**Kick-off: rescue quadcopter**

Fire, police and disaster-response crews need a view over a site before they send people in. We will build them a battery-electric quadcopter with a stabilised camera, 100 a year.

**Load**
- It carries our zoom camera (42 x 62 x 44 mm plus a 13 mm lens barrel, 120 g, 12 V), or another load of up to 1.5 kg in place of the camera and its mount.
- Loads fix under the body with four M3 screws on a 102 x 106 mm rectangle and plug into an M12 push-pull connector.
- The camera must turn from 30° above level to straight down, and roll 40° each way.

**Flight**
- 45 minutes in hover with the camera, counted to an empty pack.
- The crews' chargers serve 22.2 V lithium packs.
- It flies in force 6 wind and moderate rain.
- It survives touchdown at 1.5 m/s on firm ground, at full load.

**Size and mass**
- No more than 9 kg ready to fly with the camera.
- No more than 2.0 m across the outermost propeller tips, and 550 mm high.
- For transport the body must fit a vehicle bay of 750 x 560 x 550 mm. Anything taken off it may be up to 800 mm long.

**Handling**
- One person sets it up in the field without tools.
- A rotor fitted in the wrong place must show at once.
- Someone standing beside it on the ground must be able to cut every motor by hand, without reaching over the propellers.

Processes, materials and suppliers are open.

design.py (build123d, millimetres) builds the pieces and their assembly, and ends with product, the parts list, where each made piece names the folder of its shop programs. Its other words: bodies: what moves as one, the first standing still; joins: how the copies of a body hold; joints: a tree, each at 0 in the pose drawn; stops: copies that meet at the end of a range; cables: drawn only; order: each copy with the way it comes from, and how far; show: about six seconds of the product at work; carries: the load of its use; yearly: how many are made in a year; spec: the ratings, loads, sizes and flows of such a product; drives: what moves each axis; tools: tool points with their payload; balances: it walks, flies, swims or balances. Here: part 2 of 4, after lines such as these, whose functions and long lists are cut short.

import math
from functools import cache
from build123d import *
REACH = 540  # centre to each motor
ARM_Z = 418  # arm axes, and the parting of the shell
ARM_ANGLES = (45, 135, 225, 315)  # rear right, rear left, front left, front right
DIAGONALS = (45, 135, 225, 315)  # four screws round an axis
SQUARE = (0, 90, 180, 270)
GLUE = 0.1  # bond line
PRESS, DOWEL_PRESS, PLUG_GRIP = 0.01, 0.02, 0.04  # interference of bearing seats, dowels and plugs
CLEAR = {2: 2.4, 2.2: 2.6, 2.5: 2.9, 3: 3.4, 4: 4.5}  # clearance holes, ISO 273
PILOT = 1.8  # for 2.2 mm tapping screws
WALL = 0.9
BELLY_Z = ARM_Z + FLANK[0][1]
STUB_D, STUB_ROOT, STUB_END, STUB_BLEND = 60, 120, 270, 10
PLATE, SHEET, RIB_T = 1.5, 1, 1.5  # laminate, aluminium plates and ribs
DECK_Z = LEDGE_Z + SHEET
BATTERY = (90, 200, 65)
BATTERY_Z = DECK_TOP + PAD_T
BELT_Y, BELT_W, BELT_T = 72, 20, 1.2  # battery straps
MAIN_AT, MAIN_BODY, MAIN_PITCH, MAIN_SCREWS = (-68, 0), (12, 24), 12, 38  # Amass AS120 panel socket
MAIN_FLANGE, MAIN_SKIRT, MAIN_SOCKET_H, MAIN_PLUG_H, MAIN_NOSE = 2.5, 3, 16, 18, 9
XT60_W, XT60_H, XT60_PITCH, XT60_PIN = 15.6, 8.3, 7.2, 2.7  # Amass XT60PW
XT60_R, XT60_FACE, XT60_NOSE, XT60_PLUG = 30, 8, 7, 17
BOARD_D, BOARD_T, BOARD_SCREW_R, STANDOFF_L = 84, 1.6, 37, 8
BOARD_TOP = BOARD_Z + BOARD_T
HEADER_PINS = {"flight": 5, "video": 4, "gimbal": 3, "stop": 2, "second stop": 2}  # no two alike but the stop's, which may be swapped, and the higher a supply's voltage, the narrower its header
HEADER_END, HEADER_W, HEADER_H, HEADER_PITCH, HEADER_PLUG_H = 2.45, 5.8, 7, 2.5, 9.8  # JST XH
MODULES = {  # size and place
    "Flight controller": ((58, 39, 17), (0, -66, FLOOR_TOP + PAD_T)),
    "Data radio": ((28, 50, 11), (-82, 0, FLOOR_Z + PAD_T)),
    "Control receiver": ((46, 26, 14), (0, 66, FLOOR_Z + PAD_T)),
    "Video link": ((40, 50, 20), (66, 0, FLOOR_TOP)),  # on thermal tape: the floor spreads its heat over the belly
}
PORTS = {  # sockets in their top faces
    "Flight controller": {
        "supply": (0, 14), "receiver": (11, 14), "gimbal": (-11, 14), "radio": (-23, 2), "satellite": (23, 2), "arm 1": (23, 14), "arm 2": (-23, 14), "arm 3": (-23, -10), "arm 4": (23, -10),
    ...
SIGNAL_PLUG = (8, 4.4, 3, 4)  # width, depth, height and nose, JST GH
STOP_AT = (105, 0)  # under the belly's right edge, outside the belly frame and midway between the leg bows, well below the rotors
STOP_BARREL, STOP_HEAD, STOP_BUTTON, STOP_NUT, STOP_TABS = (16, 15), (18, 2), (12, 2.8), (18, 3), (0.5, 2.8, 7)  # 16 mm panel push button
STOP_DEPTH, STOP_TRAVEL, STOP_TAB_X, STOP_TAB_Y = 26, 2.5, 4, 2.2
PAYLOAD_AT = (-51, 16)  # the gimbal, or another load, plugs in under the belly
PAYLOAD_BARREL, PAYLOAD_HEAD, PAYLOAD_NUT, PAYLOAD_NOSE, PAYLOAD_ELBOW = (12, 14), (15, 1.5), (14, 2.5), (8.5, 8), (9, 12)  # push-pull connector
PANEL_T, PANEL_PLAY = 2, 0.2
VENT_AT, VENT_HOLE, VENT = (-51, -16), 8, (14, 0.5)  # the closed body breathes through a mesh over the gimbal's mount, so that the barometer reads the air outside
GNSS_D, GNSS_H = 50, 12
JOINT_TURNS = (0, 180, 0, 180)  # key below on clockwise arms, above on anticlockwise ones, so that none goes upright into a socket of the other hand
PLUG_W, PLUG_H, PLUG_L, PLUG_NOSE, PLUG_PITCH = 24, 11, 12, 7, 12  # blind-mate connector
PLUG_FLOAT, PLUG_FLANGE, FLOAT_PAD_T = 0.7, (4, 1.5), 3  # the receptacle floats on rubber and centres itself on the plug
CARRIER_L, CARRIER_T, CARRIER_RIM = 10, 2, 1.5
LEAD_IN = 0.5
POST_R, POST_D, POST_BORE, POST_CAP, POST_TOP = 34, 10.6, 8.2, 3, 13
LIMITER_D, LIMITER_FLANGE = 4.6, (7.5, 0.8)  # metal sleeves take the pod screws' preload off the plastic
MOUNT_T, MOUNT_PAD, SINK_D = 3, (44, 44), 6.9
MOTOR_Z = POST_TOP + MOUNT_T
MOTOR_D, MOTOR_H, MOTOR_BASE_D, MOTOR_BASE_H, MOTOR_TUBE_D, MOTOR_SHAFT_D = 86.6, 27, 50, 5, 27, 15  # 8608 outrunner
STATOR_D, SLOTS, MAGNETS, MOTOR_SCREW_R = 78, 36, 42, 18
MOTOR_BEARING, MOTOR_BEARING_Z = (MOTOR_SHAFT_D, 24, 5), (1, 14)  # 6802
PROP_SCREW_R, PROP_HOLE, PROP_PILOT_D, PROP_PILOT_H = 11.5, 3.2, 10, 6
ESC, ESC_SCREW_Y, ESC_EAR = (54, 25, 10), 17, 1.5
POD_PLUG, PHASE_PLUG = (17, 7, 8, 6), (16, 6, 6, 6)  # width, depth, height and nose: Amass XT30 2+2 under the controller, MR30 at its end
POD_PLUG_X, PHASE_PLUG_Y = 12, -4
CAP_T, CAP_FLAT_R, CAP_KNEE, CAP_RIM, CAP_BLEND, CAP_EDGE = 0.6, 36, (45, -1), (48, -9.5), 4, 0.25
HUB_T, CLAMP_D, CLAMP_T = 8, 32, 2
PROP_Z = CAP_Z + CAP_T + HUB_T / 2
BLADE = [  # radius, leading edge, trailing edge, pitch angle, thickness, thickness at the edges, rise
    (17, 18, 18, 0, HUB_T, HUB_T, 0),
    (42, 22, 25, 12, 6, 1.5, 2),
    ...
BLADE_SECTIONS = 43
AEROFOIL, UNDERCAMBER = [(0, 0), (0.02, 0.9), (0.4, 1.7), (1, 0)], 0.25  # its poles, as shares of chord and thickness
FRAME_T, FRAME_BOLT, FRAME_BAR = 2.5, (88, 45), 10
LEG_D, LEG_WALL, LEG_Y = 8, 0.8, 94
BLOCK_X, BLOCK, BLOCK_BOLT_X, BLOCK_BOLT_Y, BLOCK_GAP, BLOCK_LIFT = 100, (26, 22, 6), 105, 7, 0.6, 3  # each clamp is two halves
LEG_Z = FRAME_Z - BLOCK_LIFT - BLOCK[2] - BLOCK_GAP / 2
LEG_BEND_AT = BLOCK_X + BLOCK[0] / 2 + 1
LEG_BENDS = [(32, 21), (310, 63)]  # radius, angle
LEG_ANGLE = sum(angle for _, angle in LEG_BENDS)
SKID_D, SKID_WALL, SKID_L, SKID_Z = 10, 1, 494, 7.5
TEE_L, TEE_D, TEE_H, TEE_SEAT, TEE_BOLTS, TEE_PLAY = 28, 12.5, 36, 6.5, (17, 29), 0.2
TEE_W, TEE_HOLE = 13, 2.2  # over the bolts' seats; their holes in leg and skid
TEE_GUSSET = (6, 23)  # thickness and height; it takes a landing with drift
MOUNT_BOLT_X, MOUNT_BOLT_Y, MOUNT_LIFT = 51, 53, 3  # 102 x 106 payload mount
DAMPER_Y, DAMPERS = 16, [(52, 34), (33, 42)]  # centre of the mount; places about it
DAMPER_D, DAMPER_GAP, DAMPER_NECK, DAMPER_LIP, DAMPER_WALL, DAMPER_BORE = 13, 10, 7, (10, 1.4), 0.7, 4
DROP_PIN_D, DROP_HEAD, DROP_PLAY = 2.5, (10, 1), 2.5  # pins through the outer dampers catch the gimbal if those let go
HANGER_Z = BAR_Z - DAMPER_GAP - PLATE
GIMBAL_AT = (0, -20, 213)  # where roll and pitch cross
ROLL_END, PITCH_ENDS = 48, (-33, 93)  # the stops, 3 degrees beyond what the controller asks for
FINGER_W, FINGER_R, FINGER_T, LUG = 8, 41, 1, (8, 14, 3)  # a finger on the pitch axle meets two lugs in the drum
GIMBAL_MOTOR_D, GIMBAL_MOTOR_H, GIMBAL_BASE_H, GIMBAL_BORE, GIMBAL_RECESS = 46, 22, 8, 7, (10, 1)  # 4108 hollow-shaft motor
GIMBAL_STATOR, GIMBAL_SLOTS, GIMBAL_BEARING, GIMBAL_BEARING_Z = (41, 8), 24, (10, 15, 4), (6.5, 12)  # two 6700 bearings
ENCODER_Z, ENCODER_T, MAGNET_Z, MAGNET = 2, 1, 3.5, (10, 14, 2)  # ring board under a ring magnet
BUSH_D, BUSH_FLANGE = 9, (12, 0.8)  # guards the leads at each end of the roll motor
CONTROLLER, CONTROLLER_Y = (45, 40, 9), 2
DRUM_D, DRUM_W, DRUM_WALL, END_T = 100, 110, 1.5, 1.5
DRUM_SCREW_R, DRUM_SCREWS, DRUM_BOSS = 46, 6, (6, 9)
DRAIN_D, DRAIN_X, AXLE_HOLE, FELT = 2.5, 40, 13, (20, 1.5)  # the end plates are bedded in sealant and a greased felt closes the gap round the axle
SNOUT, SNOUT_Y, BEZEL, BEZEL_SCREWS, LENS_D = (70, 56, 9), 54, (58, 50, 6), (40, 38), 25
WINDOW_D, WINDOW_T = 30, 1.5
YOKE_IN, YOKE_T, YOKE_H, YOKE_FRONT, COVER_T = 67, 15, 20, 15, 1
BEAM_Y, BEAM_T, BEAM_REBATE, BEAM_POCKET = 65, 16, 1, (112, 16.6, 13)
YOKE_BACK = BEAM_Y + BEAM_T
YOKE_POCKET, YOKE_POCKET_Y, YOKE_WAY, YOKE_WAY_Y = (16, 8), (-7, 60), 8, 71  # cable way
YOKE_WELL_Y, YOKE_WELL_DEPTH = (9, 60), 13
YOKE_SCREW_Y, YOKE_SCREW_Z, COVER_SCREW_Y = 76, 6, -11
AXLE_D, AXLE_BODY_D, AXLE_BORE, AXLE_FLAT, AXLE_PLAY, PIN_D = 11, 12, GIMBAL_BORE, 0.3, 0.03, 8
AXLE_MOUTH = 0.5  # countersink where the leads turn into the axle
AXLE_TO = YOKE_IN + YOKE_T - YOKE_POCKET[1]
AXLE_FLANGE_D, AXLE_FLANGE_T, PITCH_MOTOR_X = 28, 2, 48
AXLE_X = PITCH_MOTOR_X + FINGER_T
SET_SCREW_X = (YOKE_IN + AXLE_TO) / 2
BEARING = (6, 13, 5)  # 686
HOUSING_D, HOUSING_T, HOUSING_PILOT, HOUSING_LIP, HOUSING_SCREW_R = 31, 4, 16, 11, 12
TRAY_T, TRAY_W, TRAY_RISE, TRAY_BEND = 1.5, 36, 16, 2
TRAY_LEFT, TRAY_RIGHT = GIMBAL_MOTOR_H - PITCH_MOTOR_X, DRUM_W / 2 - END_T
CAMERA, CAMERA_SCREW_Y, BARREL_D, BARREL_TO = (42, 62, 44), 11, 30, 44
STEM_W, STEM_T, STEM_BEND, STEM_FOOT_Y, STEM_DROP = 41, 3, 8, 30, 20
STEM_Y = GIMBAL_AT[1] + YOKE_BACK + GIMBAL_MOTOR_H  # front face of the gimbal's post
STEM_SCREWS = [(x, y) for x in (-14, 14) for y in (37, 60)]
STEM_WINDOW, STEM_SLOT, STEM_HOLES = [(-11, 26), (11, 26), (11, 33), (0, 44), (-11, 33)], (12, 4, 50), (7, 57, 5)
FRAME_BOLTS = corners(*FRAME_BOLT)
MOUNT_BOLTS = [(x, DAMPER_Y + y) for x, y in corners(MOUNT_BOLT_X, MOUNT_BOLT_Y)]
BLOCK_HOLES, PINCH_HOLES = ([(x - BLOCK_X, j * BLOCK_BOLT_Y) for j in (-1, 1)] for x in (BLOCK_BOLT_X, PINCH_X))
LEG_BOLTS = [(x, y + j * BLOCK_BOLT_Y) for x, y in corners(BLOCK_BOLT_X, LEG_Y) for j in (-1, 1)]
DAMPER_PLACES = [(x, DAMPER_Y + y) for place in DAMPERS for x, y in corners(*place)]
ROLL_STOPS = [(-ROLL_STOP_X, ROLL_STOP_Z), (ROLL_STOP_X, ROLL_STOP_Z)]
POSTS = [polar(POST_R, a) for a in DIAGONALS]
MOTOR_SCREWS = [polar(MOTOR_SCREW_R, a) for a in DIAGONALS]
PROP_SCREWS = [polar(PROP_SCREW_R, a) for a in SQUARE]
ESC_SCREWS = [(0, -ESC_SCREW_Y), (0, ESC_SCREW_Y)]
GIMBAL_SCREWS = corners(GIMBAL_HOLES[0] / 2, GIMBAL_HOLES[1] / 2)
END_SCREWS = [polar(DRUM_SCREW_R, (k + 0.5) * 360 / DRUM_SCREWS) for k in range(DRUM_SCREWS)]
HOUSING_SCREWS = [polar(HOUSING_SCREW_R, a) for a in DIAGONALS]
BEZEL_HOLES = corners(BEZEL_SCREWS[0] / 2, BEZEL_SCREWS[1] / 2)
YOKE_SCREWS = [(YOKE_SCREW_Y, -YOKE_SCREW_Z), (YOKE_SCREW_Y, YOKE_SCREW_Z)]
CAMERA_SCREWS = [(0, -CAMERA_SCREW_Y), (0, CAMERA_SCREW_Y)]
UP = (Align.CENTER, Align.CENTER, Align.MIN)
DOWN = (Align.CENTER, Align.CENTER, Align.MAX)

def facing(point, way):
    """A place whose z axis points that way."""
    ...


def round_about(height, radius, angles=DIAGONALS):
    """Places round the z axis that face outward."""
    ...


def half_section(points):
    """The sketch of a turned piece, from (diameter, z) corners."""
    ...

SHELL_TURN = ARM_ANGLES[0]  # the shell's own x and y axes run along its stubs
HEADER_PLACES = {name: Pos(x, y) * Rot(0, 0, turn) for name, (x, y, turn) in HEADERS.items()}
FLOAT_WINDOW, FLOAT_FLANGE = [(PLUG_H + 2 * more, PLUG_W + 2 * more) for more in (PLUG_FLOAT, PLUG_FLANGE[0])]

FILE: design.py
def make_motor_plate():
    with BuildPart() as plate:
        with BuildSketch() as outline:
            Rectangle(*MOUNT_PAD)
            for angle in DIAGONALS[:2]:
                SlotCenterToCenter(2 * POST_R, 10, rotation=angle)
            fillet(outline.vertices().filter_by(lambda v: abs(max(abs(v.X), abs(v.Y)) - MOUNT_PAD[0] / 2) < 0.01), 4)
            Circle(MOTOR_SHAFT_D / 2 + 1, mode=Mode.SUBTRACT)
        extrude(amount=MOUNT_T)
        with Locations(*POSTS):
            Cylinder(3 / 2, MOUNT_T, align=UP, mode=Mode.SUBTRACT)  # M3
        with Locations(*ESC_SCREWS):
            Cylinder(2.5 / 2, MOUNT_T, align=UP, mode=Mode.SUBTRACT)  # M2.5
        with Locations(*[facing((x, y, 0), (0, 0, -1)) for x, y in MOTOR_SCREWS]):
            CounterSinkHole(CLEAR[3] / 2, SINK_D / 2, counter_sink_angle=90)
    return plate.part


CAP_HOLE = PROP_PILOT_D + 0.2
CAP_LINE = [(CAP_HOLE / 2, 0), (CAP_FLAT_R, 0), CAP_KNEE, CAP_RIM]  # the inside, as on its mandrel


def make_rain_cap():
    with BuildPart() as cap:
        with BuildSketch(Plane.XZ) as profile:
            with BuildLine():
                FilletPolyline(*CAP_LINE, radius=CAP_BLEND)
                offset(amount=CAP_T, side=Side.LEFT)
            make_face()
            fillet(profile.vertices().sort_by(Axis.Y)[:2], CAP_EDGE)  # the rim
        revolve(axis=Axis.Z)
        with Locations(*PROP_SCREWS):
            Cylinder(CLEAR[3] / 2, 4 * CAP_T, mode=Mode.SUBTRACT)
    return cap.part


def blade_row(radius):
    """The blade's sizes at any radius, on a curve through its rows that never overshoots them."""
    rates = [[(v - u) / (b[0] - a[0]) for u, v in zip(a, b)] for a, b in zip(BLADE, BLADE[1:])]
    slopes = [rates[0], *([2 * p * q / (p + q) if p * q > 0 else 0 for p, q in zip(a, b)] for a, b in zip(rates, rates[1:])), rates[-1]]
    k = max(i for i in range(len(rates)) if BLADE[i][0] <= radius)
    h = BLADE[k + 1][0] - BLADE[k][0]
    t = (radius - BLADE[k][0]) / h
    return [(1 + 2 * t) * (1 - t) ** 2 * a + t * (1 - t) ** 2 * h * p + t * t * (3 - 2 * t) * b + t * t * (t - 1) * h * q for a, b, p, q in zip(BLADE[k], BLADE[k + 1], slopes[k], slopes[k + 1])]


def aerofoil(radius, lead, trail, pitch, thick, land, rise):
    """One section: round-nosed, hollow below, and fullest a third of the way back."""
    sides = []
    for edge, share in ((land / 2, 1 + UNDERCAMBER), (-land / 2, UNDERCAMBER)):
        poles = [(lead - run * (lead + trail), edge + swell * share * (thick - land)) for run, swell in AEROFOIL]
        sides.append([Vector(radius, y, rise + y * math.tan(math.radians(pitch)) + z) for y, z in poles])
    back, face = sides
    return Wire([Edge.make_bezier(*back), Edge.make_line(back[-1], face[-1]), Edge.make_bezier(*face[::-1]), Edge.make_line(face[0], back[0])])


@cache
def make_propeller_ccw():
    root, tip = BLADE[0][0], BLADE[-1][0]
    blade = Solid.make_loft([aerofoil(*blade_row(root + (tip - root) * k / (BLADE_SECTIONS - 1))) for k in range(BLADE_SECTIONS)])
    with BuildPart() as propeller:
        Box(2 * root, BLADE[0][1] + BLADE[0][2], HUB_T)
        with PolarLocations(0, 2):
            add(blade)
        Cylinder(PROP_PILOT_D / 2, HUB_T, mode=Mode.SUBTRACT)
        with Locations(*PROP_SCREWS):
            Cylinder(PROP_HOLE / 2, HUB_T, mode=Mode.SUBTRACT)
    return propeller.part


def make_propeller_cw():
    with BuildPart() as propeller:
        add(mirror(make_propeller_ccw(), Plane.XZ, mode=Mode.PRIVATE))
    return propeller.part


def make_propeller_clamp():
    with BuildPart() as plate:
        with BuildSketch():
            Circle(CLAMP_D / 2)
            Circle(PROP_PILOT_D / 2, mode=Mode.SUBTRACT)
            with Locations(*PROP_SCREWS):
                Circle(CLEAR[3] / 2, mode=Mode.SUBTRACT)
        extrude(amount=CLAMP_T)
    return plate.part


# ---------------------------------------------------------------- landing gear


def make_belly_frame():
    """Its rails pass under the feet of the ribs, which take a landing into the body."""
    inner, outer, near, far = BLOCK_BOLT_X - 8, BLOCK_BOLT_X + 8, LEG_Y - BLOCK_BOLT_Y - 8, LEG_Y + BLOCK_BOLT_Y + 8
    rail = [(FRAME_BOLT[0] - 7, -near - 3), (inner, -LEG_Y - BLOCK_BOLT_Y), (inner, -far), (outer, -far), (outer, -near), (FRAME_BOLT[0] + 7, -FRAME_BOLT[1])]
    with BuildPart() as frame:
        with BuildSketch() as outline:
            Polygon(*rail, *[(x, -y) for x, y in rail[::-1]], align=None)
            mirror(about=Plane.YZ)
            with Locations((0, DAMPER_Y - MOUNT_BOLT_Y), (0, DAMPER_Y + MOUNT_BOLT_Y)):
                Rectangle(2 * FRAME_BOLT[0], FRAME_BAR)
            fillet(outline.vertices(), 3)
            with Locations(*FRAME_BOLTS, *MOUNT_BOLTS):
                Circle(CLEAR[3] / 2, mode=Mode.SUBTRACT)
            with Locations(*LEG_BOLTS):
                Circle(CLEAR[4] / 2, mode=Mode.SUBTRACT)
        extrude(amount=FRAME_T)
    return frame.part


BLOCK_FACE = BLOCK_GAP / 2 + BLOCK[2]


def clamp_half():
    """The bow runs along x, and the screws draw the halves onto it."""
    with BuildPart() as block:
        with BuildSketch(Plane.YZ):
            with Locations((0, (BLOCK_GAP + BLOCK[2]) / 2)):
                RectangleRounded(BLOCK[1], BLOCK[2], LEAD_IN)
            Circle(LEG_D / 2, mode=Mode.SUBTRACT)
        extrude(amount=BLOCK[0] / 2, both=True)
        with Locations(*BLOCK_HOLES):
            Cylinder(CLEAR[4] / 2, BLOCK_FACE, align=UP, mode=Mode.SUBTRACT)
    return block.part


def make_leg_clamp():
    with BuildPart() as block:
        add(clamp_half())
        with Locations(*PINCH_HOLES):
            Cylinder(3 / 2, BLOCK_FACE, align=UP, mode=Mode.SUBTRACT)  # M3
    return block.part


def make_clamp_cap():
    with BuildPart() as cap:
        add(clamp_half())
        with Locations(*[(x, y, BLOCK_FACE) for x, y in PINCH_HOLES]):
            CounterSinkHole(CLEAR[3] / 2, SINK_D / 2, counter_sink_angle=90)
    return cap.part


def leg_knees():
    """Start, middle and end of each bend as (x, z), with z = 0 at the leg's top."""
    x, z, heading, bends = LEG_BEND_AT, 0, 0, []
    for radius, angle in LEG_BENDS:
        turns = [math.radians(heading + angle * f) for f in (0, 0.5, 1)]
        bends.append([(x + radius * (math.sin(t) - math.sin(turns[0])), z + radius * (math.cos(t) - math.cos(turns[0]))) for t in turns])
        (x, z), heading = bends[-1][-1], heading + angle
    return bends


KNEE_X, KNEE_Z = leg_knees()[-1][-1]
SHIN = (LEG_Z + KNEE_Z - SKID_Z) / math.sin(math.radians(LEG_ANGLE))  # last bend to the skid's axis
SKID_X = KNEE_X + SHIN * math.cos(math.radians(LEG_ANGLE))
FOOT = Pos(SKID_X, 0, SKID_Z - LEG_Z) * Rot(0, LEG_ANGLE - 90, 0)  # the tee, seen from the leg


LEG_HOLES = [Rot(0, 0, turn) * FOOT * facing((LEG_D / 2, 0, z), (1, 0, 0)) for turn in (0, 180) for z in TEE_BOLTS]


def make_leg_bow():
    """Two legs in one piece, from tee to tee."""
    toe = (FOOT * Pos(0, 0, TEE_SEAT)).position
    with BuildPart() as bow:
        with BuildLine(Plane.XZ) as path:
            Line((-LEG_BEND_AT, 0), (LEG_BEND_AT, 0))
            for i in (-1, 1):
                for bend in leg_knees():
                    ThreePointArc(*[(i * x, z) for x, z in bend])
                Line((i * KNEE_X, KNEE_Z), (i * toe.X, toe.Z))
        with BuildSketch(Plane(path.wire() ^ 0)):
            Circle(LEG_D / 2)
            Circle(LEG_D / 2 - LEG_WALL, mode=Mode.SUBTRACT)
        sweep(path=path.wire())
        with Locations(*LEG_HOLES):
            Cylinder(TEE_HOLE / 2, 3 * LEG_D, mode=Mode.SUBTRACT)
    return bow.part


def make_skid():
    with BuildPart() as skid:
        with BuildSketch(Plane.XZ):
            Circle(SKID_D / 2)
            Circle(SKID_D / 2 - SKID_WALL, mode=Mode.SUBTRACT)
        extrude(amount=SKID_L / 2, both=True)
        with Locations((0, -LEG_Y), (0, LEG_Y)):
            Cylinder(TEE_HOLE / 2, 2 * SKID_D, rotation=(0, 90, 0), mode=Mode.SUBTRACT)
    return skid.part


def make_tee():
    with BuildPart() as tee:
        Cylinder(SKID_Z, TEE_L, rotation=(90, 0, 90))
        chamfer(tee.edges().filter_by(GeomType.CIRCLE), 1)
        Cylinder(TEE_D / 2, TEE_H, align=UP)
        with BuildSketch(Plane.YZ):
            Polygon((1 - TEE_L / 2, 0), (TEE_L / 2 - 1, 0), (TEE_L / 2 - 1, SKID_Z), (TEE_D / 2 - 1, TEE_GUSSET[1]), (1 - TEE_D / 2, TEE_GUSSET[1]), (1 - TEE_L / 2, SKID_Z), align=None)
        extrude(amount=TEE_GUSSET[0] / 2, both=True)
        with Locations(*[(0, 0, z) for z in TEE_BOLTS]):
            Cylinder(3, TEE_W, rotation=(0, 90, 0))
        with Locations(*round_about(0, TEE_W / 2, SQUARE[::2])):
            Cylinder(3, 3, align=UP, mode=Mode.SUBTRACT)
        Cylinder((SKID_D + TEE_PLAY) / 2, TEE_L, rotation=(90, 0, 0), mode=Mode.SUBTRACT)
        with Locations((0, 0, TEE_SEAT)):
            Cylinder((LEG_D + TEE_PLAY) / 2, TEE_H, align=UP, mode=Mode.SUBTRACT)
        chamfer(tee.faces().sort_by(Axis.Z)[-1].edges(), LEAD_IN)
        with Locations(*[(0, 0, z) for z in (0, *TEE_BOLTS)]):
            Cylinder(CLEAR[2] / 2, 2 * TEE_W, rotation=(0, 90, 0), mode=Mode.SUBTRACT)
    return tee.part


# ---------------------------------------------------------------- gimbal


def make_damper_bar():
    """About the centre of the mount; this is the rear one."""
    seats = [(i * x, y) for x, y in DAMPERS for i in (-1, 1)]
    bolts = [(i * MOUNT_BOLT_X, MOUNT_BOLT_Y) for i in (-1, 1)]
    side = [(DAMPERS[1][0] - 8, DAMPERS[1][1] - 7), (DAMPERS[0][0] - 6, DAMPERS[0][1] - 8), (DAMPERS[0][0] + 9, DAMPERS[0][1] - 8), (DAMPERS[0][0] + 9, MOUNT_BOLT_Y + 6), (MOUNT_BOLT_X - 6, MOUNT_BOLT_Y + 6), (DAMPERS[1][0] - 8, DAMPERS[1][1] + 7)]
    with BuildPart() as bar:
        with BuildSketch() as outline:
            Polygon(*side, *[(-x, y) for x, y in side[::-1]], align=None)
            fillet(outline.vertices(), 4)
            with Locations(*seats):
                Circle(DAMPER_NECK / 2, mode=Mode.SUBTRACT)
            with Locations(*bolts):
                Circle(CLEAR[3] / 2, mode=Mode.SUBTRACT)
        extrude(amount=PLATE)
    return bar.part


def make_hanger_plate():
    (wide, near), (narrow, far) = DAMPERS
    quarter = [(narrow - 4, near - 12), (wide + 9, near - 9), (wide + 9, near + 7), (narrow + 6, far + 9)]
    side = [(x, -y) for x, y in quarter[::-1]] + quarter
    with BuildPart() as plate:
        with BuildSketch() as outline:
            Polygon(*side, *[(-x, y) for x, y in side[::-1]], align=None)
            fillet(outline.vertices(), 5)
            with Locations(*[(x, y - DAMPER_Y) for x, y in DAMPER_PLACES]):
                Circle(DAMPER_NECK / 2, mode=Mode.SUBTRACT)
            with Locations(*[(x, y - DAMPER_Y) for x, y in STEM_SCREWS]):
                Circle(CLEAR[3] / 2, mode=Mode.SUBTRACT)
        extrude(amount=PLATE)
    return plate.part


def make_gimbal_post():
    """x and z about the roll axis; y = 0 is the face that the motor stands on."""
    top, foot = HANGER_Z - GIMBAL_AT[2], STEM_FOOT_Y - STEM_Y
    with BuildPart() as post:
        with BuildSketch(Plane.YZ) as side:
            Polygon((0, -STEM_DROP), (STEM_T, -STEM_DROP), (STEM_T, top), (foot, top), (foot, top - STEM_T), (0, top - STEM_T), align=None)
            fillet(side.vertices().filter_by(lambda v: (v.X, v.Y) == (0, top - STEM_T)), STEM_BEND)
            fillet(side.vertices().filter_by(lambda v: (v.X, v.Y) == (STEM_T, top)), STEM_BEND + STEM_T)
        extrude(amount=STEM_W / 2, both=True)
        fillet(post.edges().filter_by(Axis.Y).group_by(Axis.Z)[0], 16)
        fillet(post.edges().filter_by(Axis.Z).group_by(Axis.Y)[0], 4)
        with BuildSketch(Plane.XZ) as holes:
            Polygon(*STEM_WINDOW, align=None)
            fillet(holes.vertices(), 3)
            with Locations((0, STEM_SLOT[2])):
                SlotOverall(*STEM_SLOT[:2])
            with Locations((-STEM_HOLES[0], STEM_HOLES[1]), STEM_HOLES[:2]):
                Circle(STEM_HOLES[2] / 2)
            Circle(BUSH_D / 2)
            with Locations(*GIMBAL_SCREWS):
                Circle(CLEAR[2.5] / 2)
            with Locations(*ROLL_STOPS):
                Circle(CLEAR[3] / 2)
        extrude(amount=-STEM_T, mode=Mode.SUBTRACT)
        with Locations(*[(x, y - STEM_Y, top) for x, y in STEM_SCREWS]):
            Cylinder(3 / 2, STEM_T, align=DOWN, mode=Mode.SUBTRACT)  # M3
    return post.part


BEAM_END = YOKE_IN + BEAM_REBATE
BEAM_TAP, COVER_TAP, POCKET_R, BEAM_PLAY = 10.5, 6.8, 3.5, 0.05  # depths of the tapped holes, corners of the pockets, room in the rebate


def make_yoke_beam():
    """x along it, z from the front face (0) toward the motor (negative)."""
    with BuildPart() as beam:
        Box(2 * BEAM_END, YOKE_H, BEAM_T, align=DOWN)
        with BuildSketch():
            RectangleRounded(*BEAM_POCKET[:2], POCKET_R)
        extrude(amount=-BEAM_POCKET[2], mode=Mode.SUBTRACT)
        Cylinder(BUSH_D / 2, BEAM_T, align=DOWN, mode=Mode.SUBTRACT)
        with Locations(*GIMBAL_SCREWS):
            Cylinder(CLEAR[2.5] / 2, BEAM_T, align=DOWN, mode=Mode.SUBTRACT)
        for i in (-1, 1):
            with Locations(facing((i * BEAM_END, 0, BEAM_Y - YOKE_WAY_Y), (i, 0, 0))):
                Cylinder(YOKE_WAY / 2, 2 * BEAM_END - BEAM_POCKET[0], align=DOWN, mode=Mode.SUBTRACT)
            with Locations(*[facing((i * BEAM_END, z, BEAM_Y - y), (i, 0, 0)) for y, z in YOKE_SCREWS]):
                Cylinder(3 / 2, BEAM_TAP, align=DOWN, mode=Mode.SUBTRACT)  # M3
    return beam.part


def yoke_outline():
    """The side of a yoke arm; x runs back from the pitch axis."""
    with BuildSketch() as outline:
        with Locations(((YOKE_BACK - YOKE_FRONT) / 2, 0)):
            RectangleRounded(YOKE_BACK + YOKE_FRONT, YOKE_H, 2)
        with Locations(*YOKE_SCREWS):
            Circle(CLEAR[3] / 2, mode=Mode.SUBTRACT)
    return outline.sketch


def yoke_pocket():
    with BuildSketch() as pocket:
        with Locations((sum(YOKE_POCKET_Y) / 2, 0)):
            RectangleRounded(YOKE_POCKET_Y[1] - YOKE_POCKET_Y[0], YOKE_POCKET[0], POCKET_R)
        with Locations((YOKE_POCKET_Y[1], 0)):
            SlotCenterToCenter(2 * (YOKE_WAY_Y - YOKE_POCKET_Y[1]), YOKE_WAY + 1)
    return pocket.sketch


def yoke_well():
    with BuildSketch() as well:
        with Locations((sum(YOKE_WELL_Y) / 2, 0)):
            RectangleRounded(YOKE_WELL_Y[1] - YOKE_WELL_Y[0], YOKE_POCKET[0], POCKET_R)
    return well.sketch


def make_yoke_arm():
    """z = 0 is its inner face."""
    with BuildPart() as arm:
        extrude(yoke_outline(), amount=YOKE_T)
        with BuildSketch(Plane.XY.offset(YOKE_T)):
            add(yoke_pocket())
        extrude(amount=-YOKE_POCKET[1], mode=Mode.SUBTRACT)
        with BuildSketch(Plane.XY.offset(YOKE_T)):
            add(yoke_well())
        extrude(amount=-YOKE_WELL_DEPTH, mode=Mode.SUBTRACT)
        with Locations((BEAM_Y - BEAM_PLAY, 0)):
            Box(2 * BEAM_T, 2 * YOKE_H, BEAM_REBATE, align=(Align.MIN, Align.CENTER, Align.MIN), mode=Mode.SUBTRACT)
        Cylinder(AXLE_D / 2, YOKE_T, align=UP, mode=Mode.SUBTRACT)
        Cone(AXLE_D / 2 + 0.3, AXLE_D / 2, 0.3, align=UP, mode=Mode.SUBTRACT)
        with Locations((YOKE_WAY_Y, 0)):
            Cylinder(YOKE_WAY / 2, YOKE_T, align=UP, mode=Mode.SUBTRACT)
        with Locations((COVER_SCREW_Y, 0, YOKE_T)):
            Cylinder(2.5 / 2, COVER_TAP, align=DOWN, mode=Mode.SUBTRACT)  # M2.5
        with Locations(facing((-YOKE_FRONT, 0, SET_SCREW_X - YOKE_IN), (-1, 0, 0))):
            Cylinder(3 / 2, YOKE_FRONT, align=DOWN, mode=Mode.SUBTRACT)  # M3 set screw
    return arm.part


def make_yoke_cover():
    with BuildPart() as cover:
        with BuildSketch():
            add(yoke_outline())
            with Locations((COVER_SCREW_Y, 0)):
                Circle(CLEAR[2.5] / 2, mode=Mode.SUBTRACT)
        extrude(amount=COVER_T)
    return cover.part


def journal(origin):
    """The end that enters a yoke arm, from its tip to its shoulder."""
    shoulder, end, d = YOKE_IN - origin, AXLE_TO - origin, AXLE_D - AXLE_PLAY
    return [(d - 0.8, end), (d, end - 0.4), (d, shoulder), (AXLE_BODY_D, shoulder)]


AXLE_L, AXLE_FLAT_FROM, AXLE_PILOT_L = AXLE_TO - AXLE_X, YOKE_IN - AXLE_X + 1, FINGER_T + GIMBAL_RECESS[1] - 0.2
AXLE_OUTLINE = [*journal(AXLE_X), (AXLE_BODY_D, AXLE_FLANGE_T), (AXLE_FLANGE_D, AXLE_FLANGE_T), (AXLE_FLANGE_D, 0)]
AXLE_PILOT = [(GIMBAL_RECESS[0] - 0.6, -AXLE_PILOT_L), (GIMBAL_RECESS[0] - AXLE_PLAY, 0.3 - AXLE_PILOT_L), (GIMBAL_RECESS[0] - AXLE_PLAY, 0)]  # centres the motor


def make_stop_finger():
    """Clamped between the pitch axle and its motor; it points along x."""
    with BuildPart() as finger:
        with BuildSketch() as outline:
            Circle(AXLE_FLANGE_D / 2)
            Rectangle(FINGER_R, FINGER_W, align=(Align.MIN, Align.CENTER))
            fillet(outline.vertices().filter_by(lambda v: abs(abs(v.Y) - FINGER_W / 2) < 0.01), 1.5)
            Circle((GIMBAL_RECESS[0] + PANEL_PLAY) / 2, mode=Mode.SUBTRACT)
            with Locations(*GIMBAL_SCREWS):
                Circle(CLEAR[2.5] / 2, mode=Mode.SUBTRACT)
        extrude(amount=FINGER_T)
    return finger.part


def make_pitch_axle():
    """z = 0 is its flange's seating face; the flat faces -x."""
    with BuildPart() as axle:
        revolve(half_section([(AXLE_BORE, AXLE_L - AXLE_MOUTH), (AXLE_BORE + 2 * AXLE_MOUTH, AXLE_L), *AXLE_OUTLINE, *AXLE_PILOT[::-1], (AXLE_BORE, -AXLE_PILOT_L)]), Axis.Z)
        with Locations(*GIMBAL_SCREWS):
            Cylinder(CLEAR[2.5] / 2, AXLE_FLANGE_T, align=UP, mode=Mode.SUBTRACT)
        with Locations((AXLE_FLAT - AXLE_D / 2, 0, AXLE_FLAT_FROM)):
            Box(2, AXLE_D, AXLE_L, align=(Align.MAX, Align.CENTER, Align.MIN), mode=Mode.SUBTRACT)
    return axle.part


BEARING_X = DRUM_W / 2 - 0.5 - BEARING[2]  # its inner face
PIN_COLLAR, HOUSING_FLANGE = YOKE_IN - BEARING_X - 2, TRAY_RIGHT - TRAY_T - BEARING_X
PIN_SEAT_D = BEARING[0] - AXLE_PLAY  # slides into the inner ring and is held by retaining compound, so that no press goes through the balls
PIN_SEAT = [(BEARING[0] - 0.8, -LEAD_IN), (PIN_SEAT_D, -0.1), (PIN_SEAT_D, BEARING[2]), (PIN_D, BEARING[2]), (PIN_D, PIN_COLLAR), (AXLE_BODY_D, PIN_COLLAR)]
HOUSING_OUTLINE = [(HOUSING_PILOT - 0.8, BEARING[2]), (HOUSING_PILOT - 0.2, BEARING[2] - 0.3), (HOUSING_PILOT - 0.2, HOUSING_FLANGE), (HOUSING_D, HOUSING_FLANGE), (HOUSING_D, HOUSING_FLANGE - HOUSING_T)]
HOUSING_BORE = [(BEARING[1] + 0.6, BEARING[2]), (BEARING[1] - PRESS, BEARING[2] - 0.3), (BEARING[1] - PRESS, 0), (HOUSING_LIP, 0), (HOUSING_LIP, HOUSING_FLANGE - HOUSING_T)]


def make_pitch_pin():
    """z = 0 lies at the bearing's inner face."""
    with BuildPart() as pin:
        revolve(half_section([(0, -LEAD_IN), *PIN_SEAT, *journal(BEARING_X)[::-1], (0, AXLE_TO - BEARING_X)]), Axis.Z)
    return pin.part


def make_bearing_housing():
    """z = 0 lies at the bearing's inner face."""
    with BuildPart() as housing:
        revolve(half_section(HOUSING_OUTLINE + HOUSING_BORE[::-1]), Axis.Z)
        with Locations(*HOUSING_SCREWS):
            Cylinder(2.5 / 2, 2 * HOUSING_T, mode=Mode.SUBTRACT)  # M2.5
    return housing.part

def make_drum():
    """About the crossing of the gimbal's axes; the lens looks along -y."""
    half, r, front = DRUM_W / 2 - END_T, DRUM_D / 2, Plane.XZ.offset(SNOUT_Y)
    with BuildPart() as drum:
        Cylinder(r, 2 * half, rotation=(0, 90, 0))
        with BuildSketch(front):
            RectangleRounded(*SNOUT)
        extrude(amount=-r / 2)
        fillet(drum.faces().sort_by(Axis.Y)[0].edges(), 1.5)
        Cylinder(r - DRUM_WALL, 2 * half, rotation=(0, 90, 0), mode=Mode.SUBTRACT)
        with BuildSketch(front.offset(-3)):
            RectangleRounded(SNOUT[0] - 2 * DRUM_WALL, SNOUT[1] - 2 * DRUM_WALL, SNOUT[2] - DRUM_WALL)
            with Locations(*BEZEL_HOLES):
                Circle(DRUM_BOSS[0] / 2, mode=Mode.SUBTRACT)
        extrude(amount=-5, mode=Mode.SUBTRACT)
        with BuildSketch(front.offset(-8)):
            RectangleRounded(SNOUT[0] - 2 * DRUM_WALL, SNOUT[1] - 2 * DRUM_WALL, SNOUT[2] - DRUM_WALL)
        extrude(amount=-r / 2, mode=Mode.SUBTRACT)
        with Locations(front.location):
            Cylinder(WINDOW_D / 2 + 0.3, WINDOW_T + GLUE, align=DOWN, mode=Mode.SUBTRACT)
            Cylinder(LENS_D / 2 + 0.5, 8, align=DOWN, mode=Mode.SUBTRACT)
            with Locations(*BEZEL_HOLES):
                Cylinder(PILOT / 2, 8, align=DOWN, mode=Mode.SUBTRACT)
        with Locations(*[Rot(-end, 0, 0) * Pos(-half, r - DRUM_WALL / 2, -math.copysign((FINGER_W + LUG[2]) / 2, end)) for end in PITCH_ENDS]):
            Box(*LUG, align=(Align.MIN, Align.MAX, Align.CENTER))
        with Locations((-DRAIN_X, 0, -r), (DRAIN_X, 0, -r)):
            Cylinder(DRAIN_D / 2, 4 * DRUM_WALL, mode=Mode.SUBTRACT)
        with Locations(*[facing((i * half, y, z), (i, 0, 0)) for i in (-1, 1) for y, z in END_SCREWS]):
            Cylinder(DRUM_BOSS[0] / 2 + 0.2, DRUM_BOSS[1], align=DOWN)
            Cylinder(PILOT / 2, DRUM_BOSS[1], align=DOWN, mode=Mode.SUBTRACT)
    return drum.part


def end_plate(bore, holes):
    with BuildPart() as plate:
        with BuildSketch():
            Circle(DRUM_D / 2)
            Circle(bore / 2, mode=Mode.SUBTRACT)
            with Locations(*END_SCREWS):
                Circle(CLEAR[2.2] / 2, mode=Mode.SUBTRACT)
            for place in holes:
                with Locations(place):
                    Circle(CLEAR[2.5] / 2, mode=Mode.SUBTRACT)
        extrude(amount=END_T)
    return plate.part


def make_left_end_plate():
    return end_plate(AXLE_HOLE, [])


def make_right_end_plate():
    return end_plate(HOUSING_PILOT, HOUSING_SCREWS)


def make_axle_seal():
    return make_sleeve(AXLE_BODY_D, *FELT)


def make_bezel():
    with BuildPart() as bezel:
        with BuildSketch():
            RectangleRounded(*BEZEL)
            Circle(LENS_D / 2, mode=Mode.SUBTRACT)
            with Locations(*BEZEL_HOLES):
                Circle(CLEAR[2.2] / 2, mode=Mode.SUBTRACT)
        extrude(amount=END_T)
    return bezel.part


TRAY_FLOOR, TRAY_WAY = -CAMERA[2] / 2 - TRAY_T, GIMBAL_BORE + 2


def make_camera_tray():
    """About the crossing of the gimbal's axes."""
    left, right = TRAY_LEFT + TRAY_T, TRAY_RIGHT - TRAY_T
    with BuildPart() as tray:
        with BuildSketch(Plane.XZ) as side:
            Polygon((TRAY_LEFT, TRAY_RISE), (TRAY_LEFT, TRAY_FLOOR), (TRAY_RIGHT, TRAY_FLOOR), (TRAY_RIGHT, TRAY_RISE), (right, TRAY_RISE), (right, TRAY_FLOOR + TRAY_T), (left, TRAY_FLOOR + TRAY_T), (left, TRAY_RISE), align=None)
            fillet(side.vertices().group_by(Axis.Y)[1], TRAY_BEND)
            fillet(side.vertices().group_by(Axis.Y)[0], TRAY_BEND + TRAY_T)
        extrude(amount=TRAY_W / 2, both=True)
        fillet(tray.edges().filter_by(Axis.X).group_by(Axis.Z)[-1], 6)
        with BuildSketch(Plane.YZ.offset(TRAY_LEFT)):
            Circle(TRAY_WAY / 2)
            with Locations(*GIMBAL_SCREWS):
                Circle(CLEAR[2.5] / 2)
        with BuildSketch(Plane.YZ.offset(right)):
            Circle(HOUSING_PILOT / 2)
            with Locations(*HOUSING_SCREWS):
                Circle(CLEAR[2.5] / 2)
        extrude(amount=TRAY_T, mode=Mode.SUBTRACT)
        with Locations(*[(x, y, TRAY_FLOOR) for x, y in CAMERA_SCREWS]):
            Cylinder(CLEAR[3] / 2, TRAY_T, align=UP, mode=Mode.SUBTRACT)
    return tray.part


# ---------------------------------------------------------------- bought units

MOTOR_TAP, PROP_TAP, GIMBAL_TAP, CAMERA_TAP = 5, 7, 5, 6  # depths of their tapped holes
PLUG_WALL = 0.8
POD_PLUG_AT = Pos(POD_PLUG_X, 0, -ESC[2]) * Rot(180, 0, 90)
PHASE_PLUG_AT = Pos(ESC[0] / 2, PHASE_PLUG_Y, -ESC[2] / 2) * Rot(0, 90, 90)
GNSS_PLUG_AT = Pos(GNSS_D / 2 - 1, 0, -GNSS_H / 2) * Rot(0, 90, 90)


def make_cable_plug(width, depth, height, nose):
    """Stands on its unit's face, with its keyed nose down in the socket."""
    with BuildPart() as plug:
        Box(width, depth, height, align=UP)
        extrude(keyed(width - 2 * PLUG_WALL + PLUG_GRIP, depth - 2 * PLUG_WALL), amount=-nose)
    return plug.part


def plug_room(width, depth, height, nose):
    """What a cable plug takes out of its unit."""
    with BuildPart() as room:
        Box(width + 1, depth + 1, height, align=UP)
        extrude(keyed(width - 2 * PLUG_WALL, depth - 2 * PLUG_WALL), amount=-nose - 0.5)
    return room.part


def make_motor_base():
    with BuildPart() as base:
        with BuildSketch():
            Circle(MOTOR_BASE_D / 2)
            with PolarLocations(MOTOR_BASE_D / 2 - 6, 4):
                SlotOverall(11, 6, rotation=90, mode=Mode.SUBTRACT)
        extrude(amount=MOTOR_BASE_H)
        Cylinder(MOTOR_TUBE_D / 2, MOTOR_H - 8, align=UP)  # holds the two bearings
        Cylinder(MOTOR_BEARING[1] / 2 - 1.5, MOTOR_H, align=UP, mode=Mode.SUBTRACT)
        with Locations((0, 0, MOTOR_BEARING_Z[0] - 1), (0, 0, MOTOR_BEARING_Z[1])):
            Cylinder(MOTOR_BEARING[1] / 2, MOTOR_BEARING[2] + 1, align=UP, mode=Mode.SUBTRACT)
        with Locations(*MOTOR_SCREWS):
            Cylinder(3 / 2, MOTOR_TAP, align=UP, mode=Mode.SUBTRACT)
    return base.part


def make_motor_windings():
    with BuildPart() as stator:
        with BuildSketch(Plane.XY.offset(7)):
            Circle(STATOR_D / 2)
            Circle(MOTOR_TUBE_D / 2, mode=Mode.SUBTRACT)
            with PolarLocations(STATOR_D / 2, SLOTS):
                Rectangle(22, 1.2, mode=Mode.SUBTRACT)
            with PolarLocations(20.5, 6):
                Circle(5, mode=Mode.SUBTRACT)
        extrude(amount=12)
    return stator.part


def make_motor_bell():
    top = MOTOR_H - 2.5
    with BuildPart() as bell:
        with BuildSketch(Plane.XY.offset(7)):
            Circle(MOTOR_D / 2)
            Circle(STATOR_D / 2 + 0.5, mode=Mode.SUBTRACT)
            with PolarLocations(STATOR_D / 2 + 0.5, MAGNETS):
                Rectangle(4, 1, mode=Mode.SUBTRACT)  # between the magnets
        extrude(amount=top - 9)
        with BuildSketch(Plane.XY.offset(top - 2)):
            Circle(MOTOR_D / 2)
            with PolarLocations(28, 6, 30):
                Circle(10, mode=Mode.SUBTRACT)
        extrude(amount=2)
        chamfer(bell.faces().sort_by(Axis.Z)[-1].outer_wire().edges(), 1.5)
        with Locations((0, 0, MOTOR_H)):
            Cylinder(CLAMP_D / 2, PROP_TAP + 0.5, align=DOWN)
            Cylinder(MOTOR_SHAFT_D / 2, MOTOR_H - 1, align=DOWN)
            Cylinder(PROP_PILOT_D / 2 - 0.03, PROP_PILOT_H, align=UP)
            with Locations(*PROP_SCREWS):
                Cylinder(3 / 2, PROP_TAP, align=DOWN, mode=Mode.SUBTRACT)
        chamfer(bell.edges().group_by(Axis.Z)[-1], LEAD_IN)
    return bell.part


def make_speed_controller():
    """Its heat spreader lies on z = 0, the case below."""
    with BuildPart() as case:
        with BuildSketch():
            RectangleRounded(*ESC[:2], 2)
        extrude(amount=-ESC[2])
        with BuildSketch():
            SlotCenterToCenter(2 * ESC_SCREW_Y, 8, rotation=90)
            with Locations(*ESC_SCREWS):
                Circle(CLEAR[2.5] / 2, mode=Mode.SUBTRACT)
        extrude(amount=-ESC_EAR)
        for place, plug in ((POD_PLUG_AT, POD_PLUG), (PHASE_PLUG_AT, PHASE_PLUG)):
            add(place * plug_room(*plug), mode=Mode.SUBTRACT)
    return case.part


def make_gimbal_motor_base():
    with BuildPart() as base:
        Cylinder(GIMBAL_MOTOR_D / 2, GIMBAL_BASE_H, align=UP)
        chamfer(base.edges().sort_by(Axis.Z)[0], 1)
        Cylinder(GIMBAL_BEARING[1] / 2 + 1, GIMBAL_BEARING_Z[1] + GIMBAL_BEARING[2], align=UP)
        Cylinder(GIMBAL_BORE / 2, GIMBAL_MOTOR_H, align=UP, mode=Mode.SUBTRACT)
        Cylinder(GIMBAL_RECESS[0] / 2, GIMBAL_RECESS[1], align=UP, mode=Mode.SUBTRACT)
        with Locations((0, 0, ENCODER_Z)):
            Cylinder(GIMBAL_BEARING[1] / 2, GIMBAL_MOTOR_H, align=UP, mode=Mode.SUBTRACT)
        with Locations(*GIMBAL_SCREWS):
            Cylinder(2.5 / 2, GIMBAL_TAP, align=UP, mode=Mode.SUBTRACT)
    return base.part


def make_gimbal_motor_windings():
    with BuildPart() as stator:
        with BuildSketch(Plane.XY.offset(GIMBAL_BASE_H)):
            Circle(GIMBAL_STATOR[0] / 2)
            Circle(GIMBAL_BEARING[1] / 2 + 1, mode=Mode.SUBTRACT)
            with PolarLocations(GIMBAL_STATOR[0] / 2, GIMBAL_SLOTS):
                Rectangle(16, 1, mode=Mode.SUBTRACT)
        extrude(amount=GIMBAL_STATOR[1])
    return stator.part


def make_shielded_bearing(bore, d, width):
    bore, shield = bore + 0.05, (d - bore) / 4
    with BuildPart() as bearing:
        face = [(bore, 0), (bore + shield, 0), (bore + shield, 0.3), (d - shield, 0.3), (d - shield, 0), (d, 0)]
        revolve(half_section(face + [(across, width - z) for across, z in face[::-1]]), Axis.Z)
    return bearing.part


def make_gimbal_motor_bell():
    shaft, roof = GIMBAL_BEARING[0], GIMBAL_MOTOR_H - GIMBAL_TAP - 0.5
    with BuildPart() as bell:
        revolve(half_section([
            (GIMBAL_BORE, MAGNET_Z), (shaft, MAGNET_Z), (shaft, roof), (GIMBAL_STATOR[0] + 1, roof), (GIMBAL_STATOR[0] + 1, GIMBAL_BASE_H + 0.5),
            (GIMBAL_MOTOR_D, GIMBAL_BASE_H + 0.5), (GIMBAL_MOTOR_D, GIMBAL_MOTOR_H - 1), (GIMBAL_MOTOR_D - 2, GIMBAL_MOTOR_H), (GIMBAL_BORE, GIMBAL_MOTOR_H),
        ]), Axis.Z)
        with Locations(*[(x, y, GIMBAL_MOTOR_H) for x, y in GIMBAL_SCREWS]):
            Cylinder(2.5 / 2, GIMBAL_TAP, align=DOWN, mode=Mode.SUBTRACT)
    return bell.part


def make_camera():
    with BuildPart() as block:
        Box(*CAMERA)
        chamfer(block.edges().filter_by(Axis.Y), 2)
        with Locations(facing((0, -BARREL_TO, 0), (0, -1, 0))):
            Cylinder(BARREL_D / 2, BARREL_TO - CAMERA[1] / 2, align=DOWN)
            Cone(6, LENS_D / 2, 3, align=DOWN, mode=Mode.SUBTRACT)
        with Locations(*[(x, y, -CAMERA[2] / 2) for x, y in CAMERA_SCREWS]):
            Cylinder(3 / 2, CAMERA_TAP, align=UP, mode=Mode.SUBTRACT)
    return block.part


def make_case(size, edge=2):
    """A cased module, standing on z = 0."""
    with BuildPart() as case:
        with BuildSketch():
            RectangleRounded(size[0], size[1], edge)
        extrude(amount=size[2])
        chamfer(case.edges().group_by(Axis.Z)[-1], min(edge, size[2]) / 3)
    return case.part


def make_module(name):
    size = MODULES[name][0]
    with BuildPart() as module:
        add(make_case(size))
        with Locations(*[(x, y, size[2]) for x, y in PORTS[name].values()]):
            add(plug_room(*SIGNAL_PLUG), mode=Mode.SUBTRACT)
    return module.part


def make_battery():
    with BuildPart() as pack:
        Box(*BATTERY, align=UP)
        fillet(pack.edges(), 3)
    return pack.part


def make_battery_strap():
    low, high = DECK_Z, BATTERY_Z + BATTERY[2]
    with BuildPart() as strap:
        with BuildSketch(Plane.XZ):
            with Locations((0, (high - low) / 2)):
                RectangleRounded(BATTERY[0] + 2 * BELT_T, high - low + 2 * BELT_T, 1 + BELT_T)
                RectangleRounded(BATTERY[0], high - low, 1, mode=Mode.SUBTRACT)
        extrude(amount=BELT_W / 2, both=True)
    return strap.part


def keyed(w, h):
    """The outline of a polarised plug."""
    with BuildSketch() as outline:
        Rectangle(w, h)
        chamfer(outline.vertices().group_by(Axis.Y)[-1], min(w, h) / 4)
    return outline.sketch


def make_battery_socket():
    with BuildPart() as socket:
        with BuildSketch():
            SlotCenterToCenter(MAIN_SCREWS, MAIN_BODY[0], rotation=90)
            with GridLocations(1, MAIN_SCREWS, 1, 2):
                Circle(3.2 / 2, mode=Mode.SUBTRACT)
        extrude(amount=MAIN_FLANGE)
        extrude(keyed(*MAIN_BODY), amount=MAIN_SOCKET_H)
        extrude(keyed(*MAIN_BODY), amount=-MAIN_SKIRT)
        with BuildSketch(Plane.XY.offset(MAIN_SOCKET_H)):
            add(keyed(MAIN_BODY[0] - 2, MAIN_BODY[1] - 2))
        extrude(amount=-MAIN_NOSE - 0.5, mode=Mode.SUBTRACT)
    return socket.part


def make_battery_plug():
    with BuildPart() as plug:
        extrude(keyed(*MAIN_BODY), amount=MAIN_PLUG_H)
        extrude(keyed(MAIN_BODY[0] - 2 + PLUG_GRIP, MAIN_BODY[1] - 2), amount=-MAIN_NOSE)
    return plug.part


def make_board_socket():
    """Lies on the board; its pins stand at x = 0 and it opens toward +x."""
    with BuildPart() as socket:
        with Locations((-2, 0, 0)):
            Box(XT60_FACE + 2, XT60_W, XT60_H, align=(Align.MIN, Align.CENTER, Align.MIN))
        with BuildSketch(Plane.YZ.offset(XT60_FACE)):
            with Locations((0, XT60_H / 2)):
                add(keyed(XT60_H - 2 + PLUG_GRIP, XT60_W - 2), rotation=90)
        extrude(amount=XT60_NOSE)
        with GridLocations(1, XT60_PITCH, 1, 2):
            Cylinder(XT60_PIN / 2 - 0.1, BOARD_T + 1, align=DOWN)
    return socket.part


def make_board_plug():
    with BuildPart() as plug:
        with BuildSketch(Plane.YZ.offset(XT60_FACE)):
            with Locations((0, XT60_H / 2)):
                add(keyed(XT60_H - 0.3, XT60_W), rotation=90)
        extrude(amount=XT60_PLUG)
        with BuildSketch(Plane.YZ.offset(XT60_FACE)):
            with Locations((0, XT60_H / 2)):
                add(keyed(XT60_H - 2, XT60_W - 2), rotation=90)
        extrude(amount=XT60_NOSE + 0.5, mode=Mode.SUBTRACT)
    return plug.part


def header_length(name):
    return (HEADER_PINS[name] - 1) * HEADER_PITCH + 2 * HEADER_END


def make_header(name):
    with BuildPart() as header:
        Box(header_length(name), HEADER_W, HEADER_H, align=UP)
        with BuildSketch(Plane.XY.offset(HEADER_H)):
            add(keyed(header_length(name) - 1.6, HEADER_W - 1.6))
        extrude(amount=2 - HEADER_H, mode=Mode.SUBTRACT)
        with GridLocations(HEADER_PITCH, 1, HEADER_PINS[name], 1):
            Cylinder(0.35, BOARD_T + 1.5, align=DOWN)
    return header.part


def make_header_plug(name):
    with BuildPart() as plug:
        with BuildSketch(Plane.XY.offset(HEADER_PLUG_H)):
            add(keyed(header_length(name) - 1.6 + PLUG_GRIP, HEADER_W - 1.6))
        extrude(amount=2 - HEADER_PLUG_H)
        with Locations((0, 0, HEADER_PLUG_H)):
            Box(header_length(name), HEADER_W, 1, align=DOWN)
    return plug.part


def make_arm_receptacle():
    """Its face lies on z = 0."""
    with BuildPart() as body:
        Box(PLUG_H, PLUG_W, PLUG_L, align=DOWN)
        with BuildSketch(Plane.XY.offset(CARRIER_T + FLOAT_PAD_T - CARRIER_L)):
            RectangleRounded(*FLOAT_FLANGE, 2)
        extrude(amount=PLUG_FLANGE[1])
        extrude(keyed(PLUG_H - 2.6, PLUG_W - 2.6), amount=-PLUG_NOSE - 0.5, mode=Mode.SUBTRACT)
        chamfer(body.faces().sort_by(Axis.Z)[-1].inner_wires()[0].edges(), LEAD_IN)
    return body.part


def make_arm_plug():
    with BuildPart() as body:
        Box(PLUG_H, PLUG_W, PLUG_L, align=UP)
        extrude(keyed(PLUG_H - 3, PLUG_W - 3), amount=-PLUG_NOSE)
        chamfer(body.edges().group_by(Axis.Z)[0], 2 * LEAD_IN)
    return body.part


def make_satellite_receiver():
    with BuildPart() as puck:
        Cylinder(GNSS_D / 2, GNSS_H, align=DOWN)
        chamfer(puck.edges().filter_by(GeomType.CIRCLE), 2)
        add(GNSS_PLUG_AT * plug_room(*SIGNAL_PLUG), mode=Mode.SUBTRACT)
    return puck.part


def panel_body(barrel, head):
    """A threaded barrel for a round hole; its head stands on the panel's front at z = 0."""
    with BuildPart() as body:
        Cylinder(head[0] / 2, head[1], align=UP)
        chamfer(body.edges().sort_by(Axis.Z)[-1], 0.8)
        Cylinder(barrel[0] / 2, barrel[1], align=DOWN)
    return body.part


def make_panel_nut(d, flats, high):
    """About its barrel's origin, behind a panel of the usual thickness."""
    with BuildPart() as nut:
        with BuildSketch(Plane.XY.offset(-PANEL_T)):
            RegularPolygon(flats / 2, 6, major_radius=False)
            Circle(d / 2 + 0.04, mode=Mode.SUBTRACT)
        extrude(amount=-high)
    return nut.part


STOP_BUTTON_Z = STOP_HEAD[1] - STOP_TRAVEL


def make_stop_switch():
    with BuildPart() as body:
        add(panel_body(STOP_BARREL, STOP_HEAD))
        Cylinder(STOP_BARREL[0] / 2 - 1, STOP_DEPTH, align=DOWN)
        with Locations(*[(i * STOP_TAB_X, j * STOP_TAB_Y, -STOP_DEPTH) for i in (-1, 0, 1) for j in (-1, 1)]):
            Box(*STOP_TABS, align=DOWN)
        with Locations((0, 0, STOP_BUTTON_Z - STOP_TRAVEL - 0.1)):
            Cylinder(STOP_BUTTON[0] / 2 + 0.1, STOP_DEPTH, align=UP, mode=Mode.SUBTRACT)
    return body.part


def make_stop_button():
    with BuildPart() as button:
        with Locations((0, 0, STOP_BUTTON_Z)):
            Cylinder(STOP_BUTTON[0] / 2, STOP_BUTTON[1], align=UP)
        fillet(button.edges().sort_by(Axis.Z)[-1], 0.25)
    return button.part


def make_payload_socket():
    with BuildPart() as socket:
        add(panel_body(PAYLOAD_BARREL, PAYLOAD_HEAD))
        with BuildSketch(Plane.XY.offset(PAYLOAD_HEAD[1])):
            Circle(PAYLOAD_NOSE[0] / 2)
            with Locations((PAYLOAD_NOSE[0] / 2, 0)):
                Rectangle(2, 2.2)  # keyway
        extrude(amount=-PAYLOAD_NOSE[1] - 0.5, mode=Mode.SUBTRACT)
    return socket.part


LEAD_Z = HANGER_Z + PLATE + CONTROLLER[2] / 2  # where the leads meet the gimbal's controller


def make_payload_plug():
    """About its socket's origin; the elbow points along y."""
    axis = BELLY_Z - LEAD_Z
    with BuildPart() as plug:
        with Locations((0, 0, PAYLOAD_HEAD[1])):
            Cylinder(PAYLOAD_BARREL[0] / 2, axis + PAYLOAD_ELBOW[0] / 2, align=UP)
            Cylinder((PAYLOAD_NOSE[0] + PLUG_GRIP) / 2, PAYLOAD_NOSE[1], align=DOWN)
        chamfer(plug.edges().sort_by(Axis.Z)[-1], 1)
        with Locations((PAYLOAD_NOSE[0] / 2, 0, PAYLOAD_HEAD[1])):
            Box(1.6, 2, PAYLOAD_NOSE[1], align=DOWN)
        with Locations(facing((0, 0, axis), (0, 1, 0))):
            Cylinder(PAYLOAD_ELBOW[0] / 2, PAYLOAD_ELBOW[1], align=UP)
    return plug.part


def make_breather():
    """A disc of mesh with an adhesive rim: it passes air, and keeps rain and dust out."""
    with BuildPart() as mesh:
        Cylinder(VENT[0] / 2, VENT[1], align=UP)
    return mesh.part


def make_limiter():
    """Its flange bears on z = 0."""
    flange, high = LIMITER_FLANGE
    with BuildPart() as limiter:
        revolve(half_section([(3.2, -POST_CAP), (LIMITER_D, -POST_CAP), (LIMITER_D, 0), (flange, 0), (flange, high), (3.2, high)]), Axis.Z)
    return limiter.part


def make_window():
    with BuildPart() as glass:
        Cylinder(WINDOW_D / 2, WINDOW_T, align=DOWN)
    return glass.part


DAMPER_END = PLATE + DAMPER_LIP[1]  # beyond each plate's inner face


def make_damper():
    """A thin hollow ball; it stands on the hanger plate's upper face."""
    lip, neck, bore = DAMPER_LIP[0] / 2, DAMPER_NECK / 2, DAMPER_BORE / 2
    foot = [(lip - 0.5, 0), (neck, 0), (neck, -PLATE), (lip, -PLATE), (neck + 0.5, -DAMPER_END), (bore, -DAMPER_END), (bore, DAMPER_WALL), (lip - 0.5 - DAMPER_WALL / 2, DAMPER_WALL)]
    head = [(r, DAMPER_GAP - z) for r, z in foot]
    with BuildPart() as damper:
        with BuildSketch(Plane.XZ):
            with BuildLine():
                Polyline(*foot)
                Polyline(*head)
                ThreePointArc(foot[0], (DAMPER_D / 2, DAMPER_GAP / 2), head[0])
                ThreePointArc(foot[-1], (DAMPER_D / 2 - DAMPER_WALL, DAMPER_GAP / 2), head[-1])
            make_face()
        revolve(axis=Axis.Z)
    return damper.part


DROP_WASHER_Z = -DAMPER_END - DROP_PLAY - DROP_HEAD[1]


def make_drop_pin():
    """About its damper's origin; it sits in the upper neck and hangs free in the lower one."""
    (head, high), top, tip = DROP_HEAD, DAMPER_GAP + DAMPER_END, DROP_WASHER_Z - 1.5
    with BuildPart() as pin:
        revolve(half_section([
            (0, tip), (DROP_PIN_D - 1, tip), (DROP_PIN_D, tip + 0.5), (DROP_PIN_D, DAMPER_GAP - 1), (DAMPER_BORE + PLUG_GRIP, DAMPER_GAP), (DAMPER_BORE + PLUG_GRIP, top), (head, top), (head, top + high), (0, top + high),
        ]), Axis.Z)
    return pin.part


def make_cable_bush():
    (flange, high), d = BUSH_FLANGE, BUSH_D - GLUE
    with BuildPart() as bush:
        revolve(half_section([(GIMBAL_BORE, -STEM_T), (d, -STEM_T), (d, 0), (flange, 0), (flange, high), (GIMBAL_BORE + 2 * high, high), (GIMBAL_BORE, 0)]), Axis.Z)
    return bush.part


def make_skid_plug():
    with BuildPart() as plug:
        Cylinder(SKID_D / 2, 3, align=UP)
        fillet(plug.edges().sort_by(Axis.Z)[-1], 2)
        Cylinder(SKID_D / 2 - SKID_WALL - GLUE / 2, 9, align=DOWN)
    return plug.part


# ---------------------------------------------------------------- standard parts

BUTTON = {2.5: (4.7, 1.4, 1.5), 3: (5.7, 1.65, 2), 4: (7.6, 2.2, 2.5)}  # ISO 7380: head, its height, key
NUTS = {2: (4, 1.6), 4: (7, 5)}  # across flats, height


def shank(d, length):
    return [(d, 0), (d, d / 8 - length), (0.76 * d, -length), (0, -length)]


def screw(section, top, key, depth):
    with BuildPart() as part:
        revolve(half_section(section), Axis.Z)
        with BuildSketch(Plane.XY.offset(top)):
            RegularPolygon(key / 2, 6, major_radius=False)
        extrude(amount=-depth, mode=Mode.SUBTRACT)
    return part.part


@cache
def make_button_screw(d, length):
    head, high, key = BUTTON[d]
    return screw([(0, high), (0.45 * head, high), (0.91 * head, 0.4 * high), (head, 0.15 * high), (head, 0), *shank(d, length)], high, key, 0.6 * high)


def make_cap_screw(d, length):
    return screw([(0, d), (1.75 * d, d), (1.9 * d, 0.9 * d), (1.9 * d, 0), *shank(d, length)], d, 0.75 * d, d / 2)


def make_countersunk_screw(d, length):
    return screw([(0, 0), (2.24 * d, 0), (d, -0.62 * d), *shank(d, length)[1:]], 0, 2 * d / 3, 0.4 * d)


def make_set_screw(d, length):
    return screw([(0, 0), *shank(d, length)], 0, d / 2, d)


def make_tapping_screw(d, length):
    with BuildPart() as part:
        revolve(half_section([(0, 0.83 * d), (1.27 * d, 0.83 * d), (1.9 * d, 0.48 * d), (1.9 * d, 0), (d, 0), (d, 0.8 * d - length), (0.2 * d, -length), (0, -length)]), Axis.Z)
        with PolarLocations(0, 2, angular_range=180):
            with Locations((0, 0, 0.83 * d)):
                Box(d, d / 4, d / 2, align=DOWN, mode=Mode.SUBTRACT)
    return part.part


def make_nut(d):
    flats, high = NUTS[d]
    with BuildPart() as nut:
        with BuildSketch():
            RegularPolygon(flats / 2, 6, major_radius=False)
        extrude(amount=0.8 * d)
        Cylinder(0.47 * flats, high, align=UP)
        Cylinder(d / 2, high, align=UP, mode=Mode.SUBTRACT)
    return nut.part


def make_press_nut(d, hole, body, high, shank):
    """Its body stands on z = 0 and its shank goes down into the plate."""
    with BuildPart() as nut:
        revolve(half_section([(d, -shank), (hole, -shank), (hole, 0), (body, 0), (body, high), (d, high)]), Axis.Z)
    return nut.part


def make_sleeve(bore, d, length):
    with BuildPart() as sleeve:
        with BuildSketch():
            Circle(d / 2)
            Circle(bore / 2, mode=Mode.SUBTRACT)
        extrude(amount=length)
    return sleeve.part


def make_dowel(d, length):
    with BuildPart() as pin:
        Cylinder(d / 2, length, align=UP)
        chamfer(pin.edges().filter_by(GeomType.CIRCLE), d / 10)
    return pin.part


def make_o_ring(bore, cord):
    with BuildPart() as ring:
        Torus((bore + cord) / 2, cord / 2)
    return ring.part


# ---------------------------------------------------------------- places

ARMS = [Pos(0, 0, ARM_Z) * Rot(0, 0, a) for a in ARM_ANGLES]
STUBS = [arm * Pos(STUB_END, 0, 0) * Rot(0, 90, 0) for arm in ARMS]  # z along the arm, x down
JOINTS = [stub * Rot(0, 0, turn) for stub, turn in zip(STUBS, JOINT_TURNS)]  # x toward the key
PODS = [arm * Pos(REACH, 0, 0) for arm in ARMS]
MOTORS = [pod * Pos(0, 0, MOTOR_Z) for pod in PODS]
HUBS = [pod * Pos(0, 0, PROP_Z) * Rot(0, 0, 90) for pod in PODS]
SHELL = Pos(0, 0, ARM_Z) * Rot(0, 0, SHELL_TURN)
BOARD_SOCKETS = [Pos(0, 0, BOARD_TOP) * Rot(0, 0, a) * Pos(XT60_R, 0, 0) for a in ARM_ANGLES]
BOARD_HEADERS = {name: Pos(0, 0, BOARD_TOP) * place for name, place in HEADER_PLACES.items()}
LEGS = [Pos(0, y, LEG_Z) * Rot(0, 0, turn) for turn in (0, 180) for y in (-LEG_Y, LEG_Y)]  # right front, right rear, left front, left rear
TEES = [leg * FOOT for leg in LEGS]
SKIDS = [Pos(0, 0, LEG_Z) * Rot(0, 0, turn) * FOOT for turn in (0, 180)]
GIMBAL = Pos(*GIMBAL_AT)
FLIP = Rot(180, 0, 0)
STOP, PAYLOAD = (Pos(*place, BELLY_Z) * FLIP for place in (STOP_AT, PAYLOAD_AT))
ON_FLOOR = Pos(0, 0, PANEL_T - WALL - SHEET)  # their nuts
MODULE_PLACES = {name: Pos(*place) for name, (_, place) in MODULES.items()}
PADDED = ("Flight controller", "Data radio", "Control receiver")
SIGNAL_PLACES = {(name, port): MODULE_PLACES[name] * Pos(x, y, MODULES[name][0][2]) for name, ports in PORTS.items() for port, (x, y) in ports.items()}
DROP_PLACES = [Pos(x, y, HANGER_Z + PLATE) for x, y in DAMPER_PLACES[:4]]
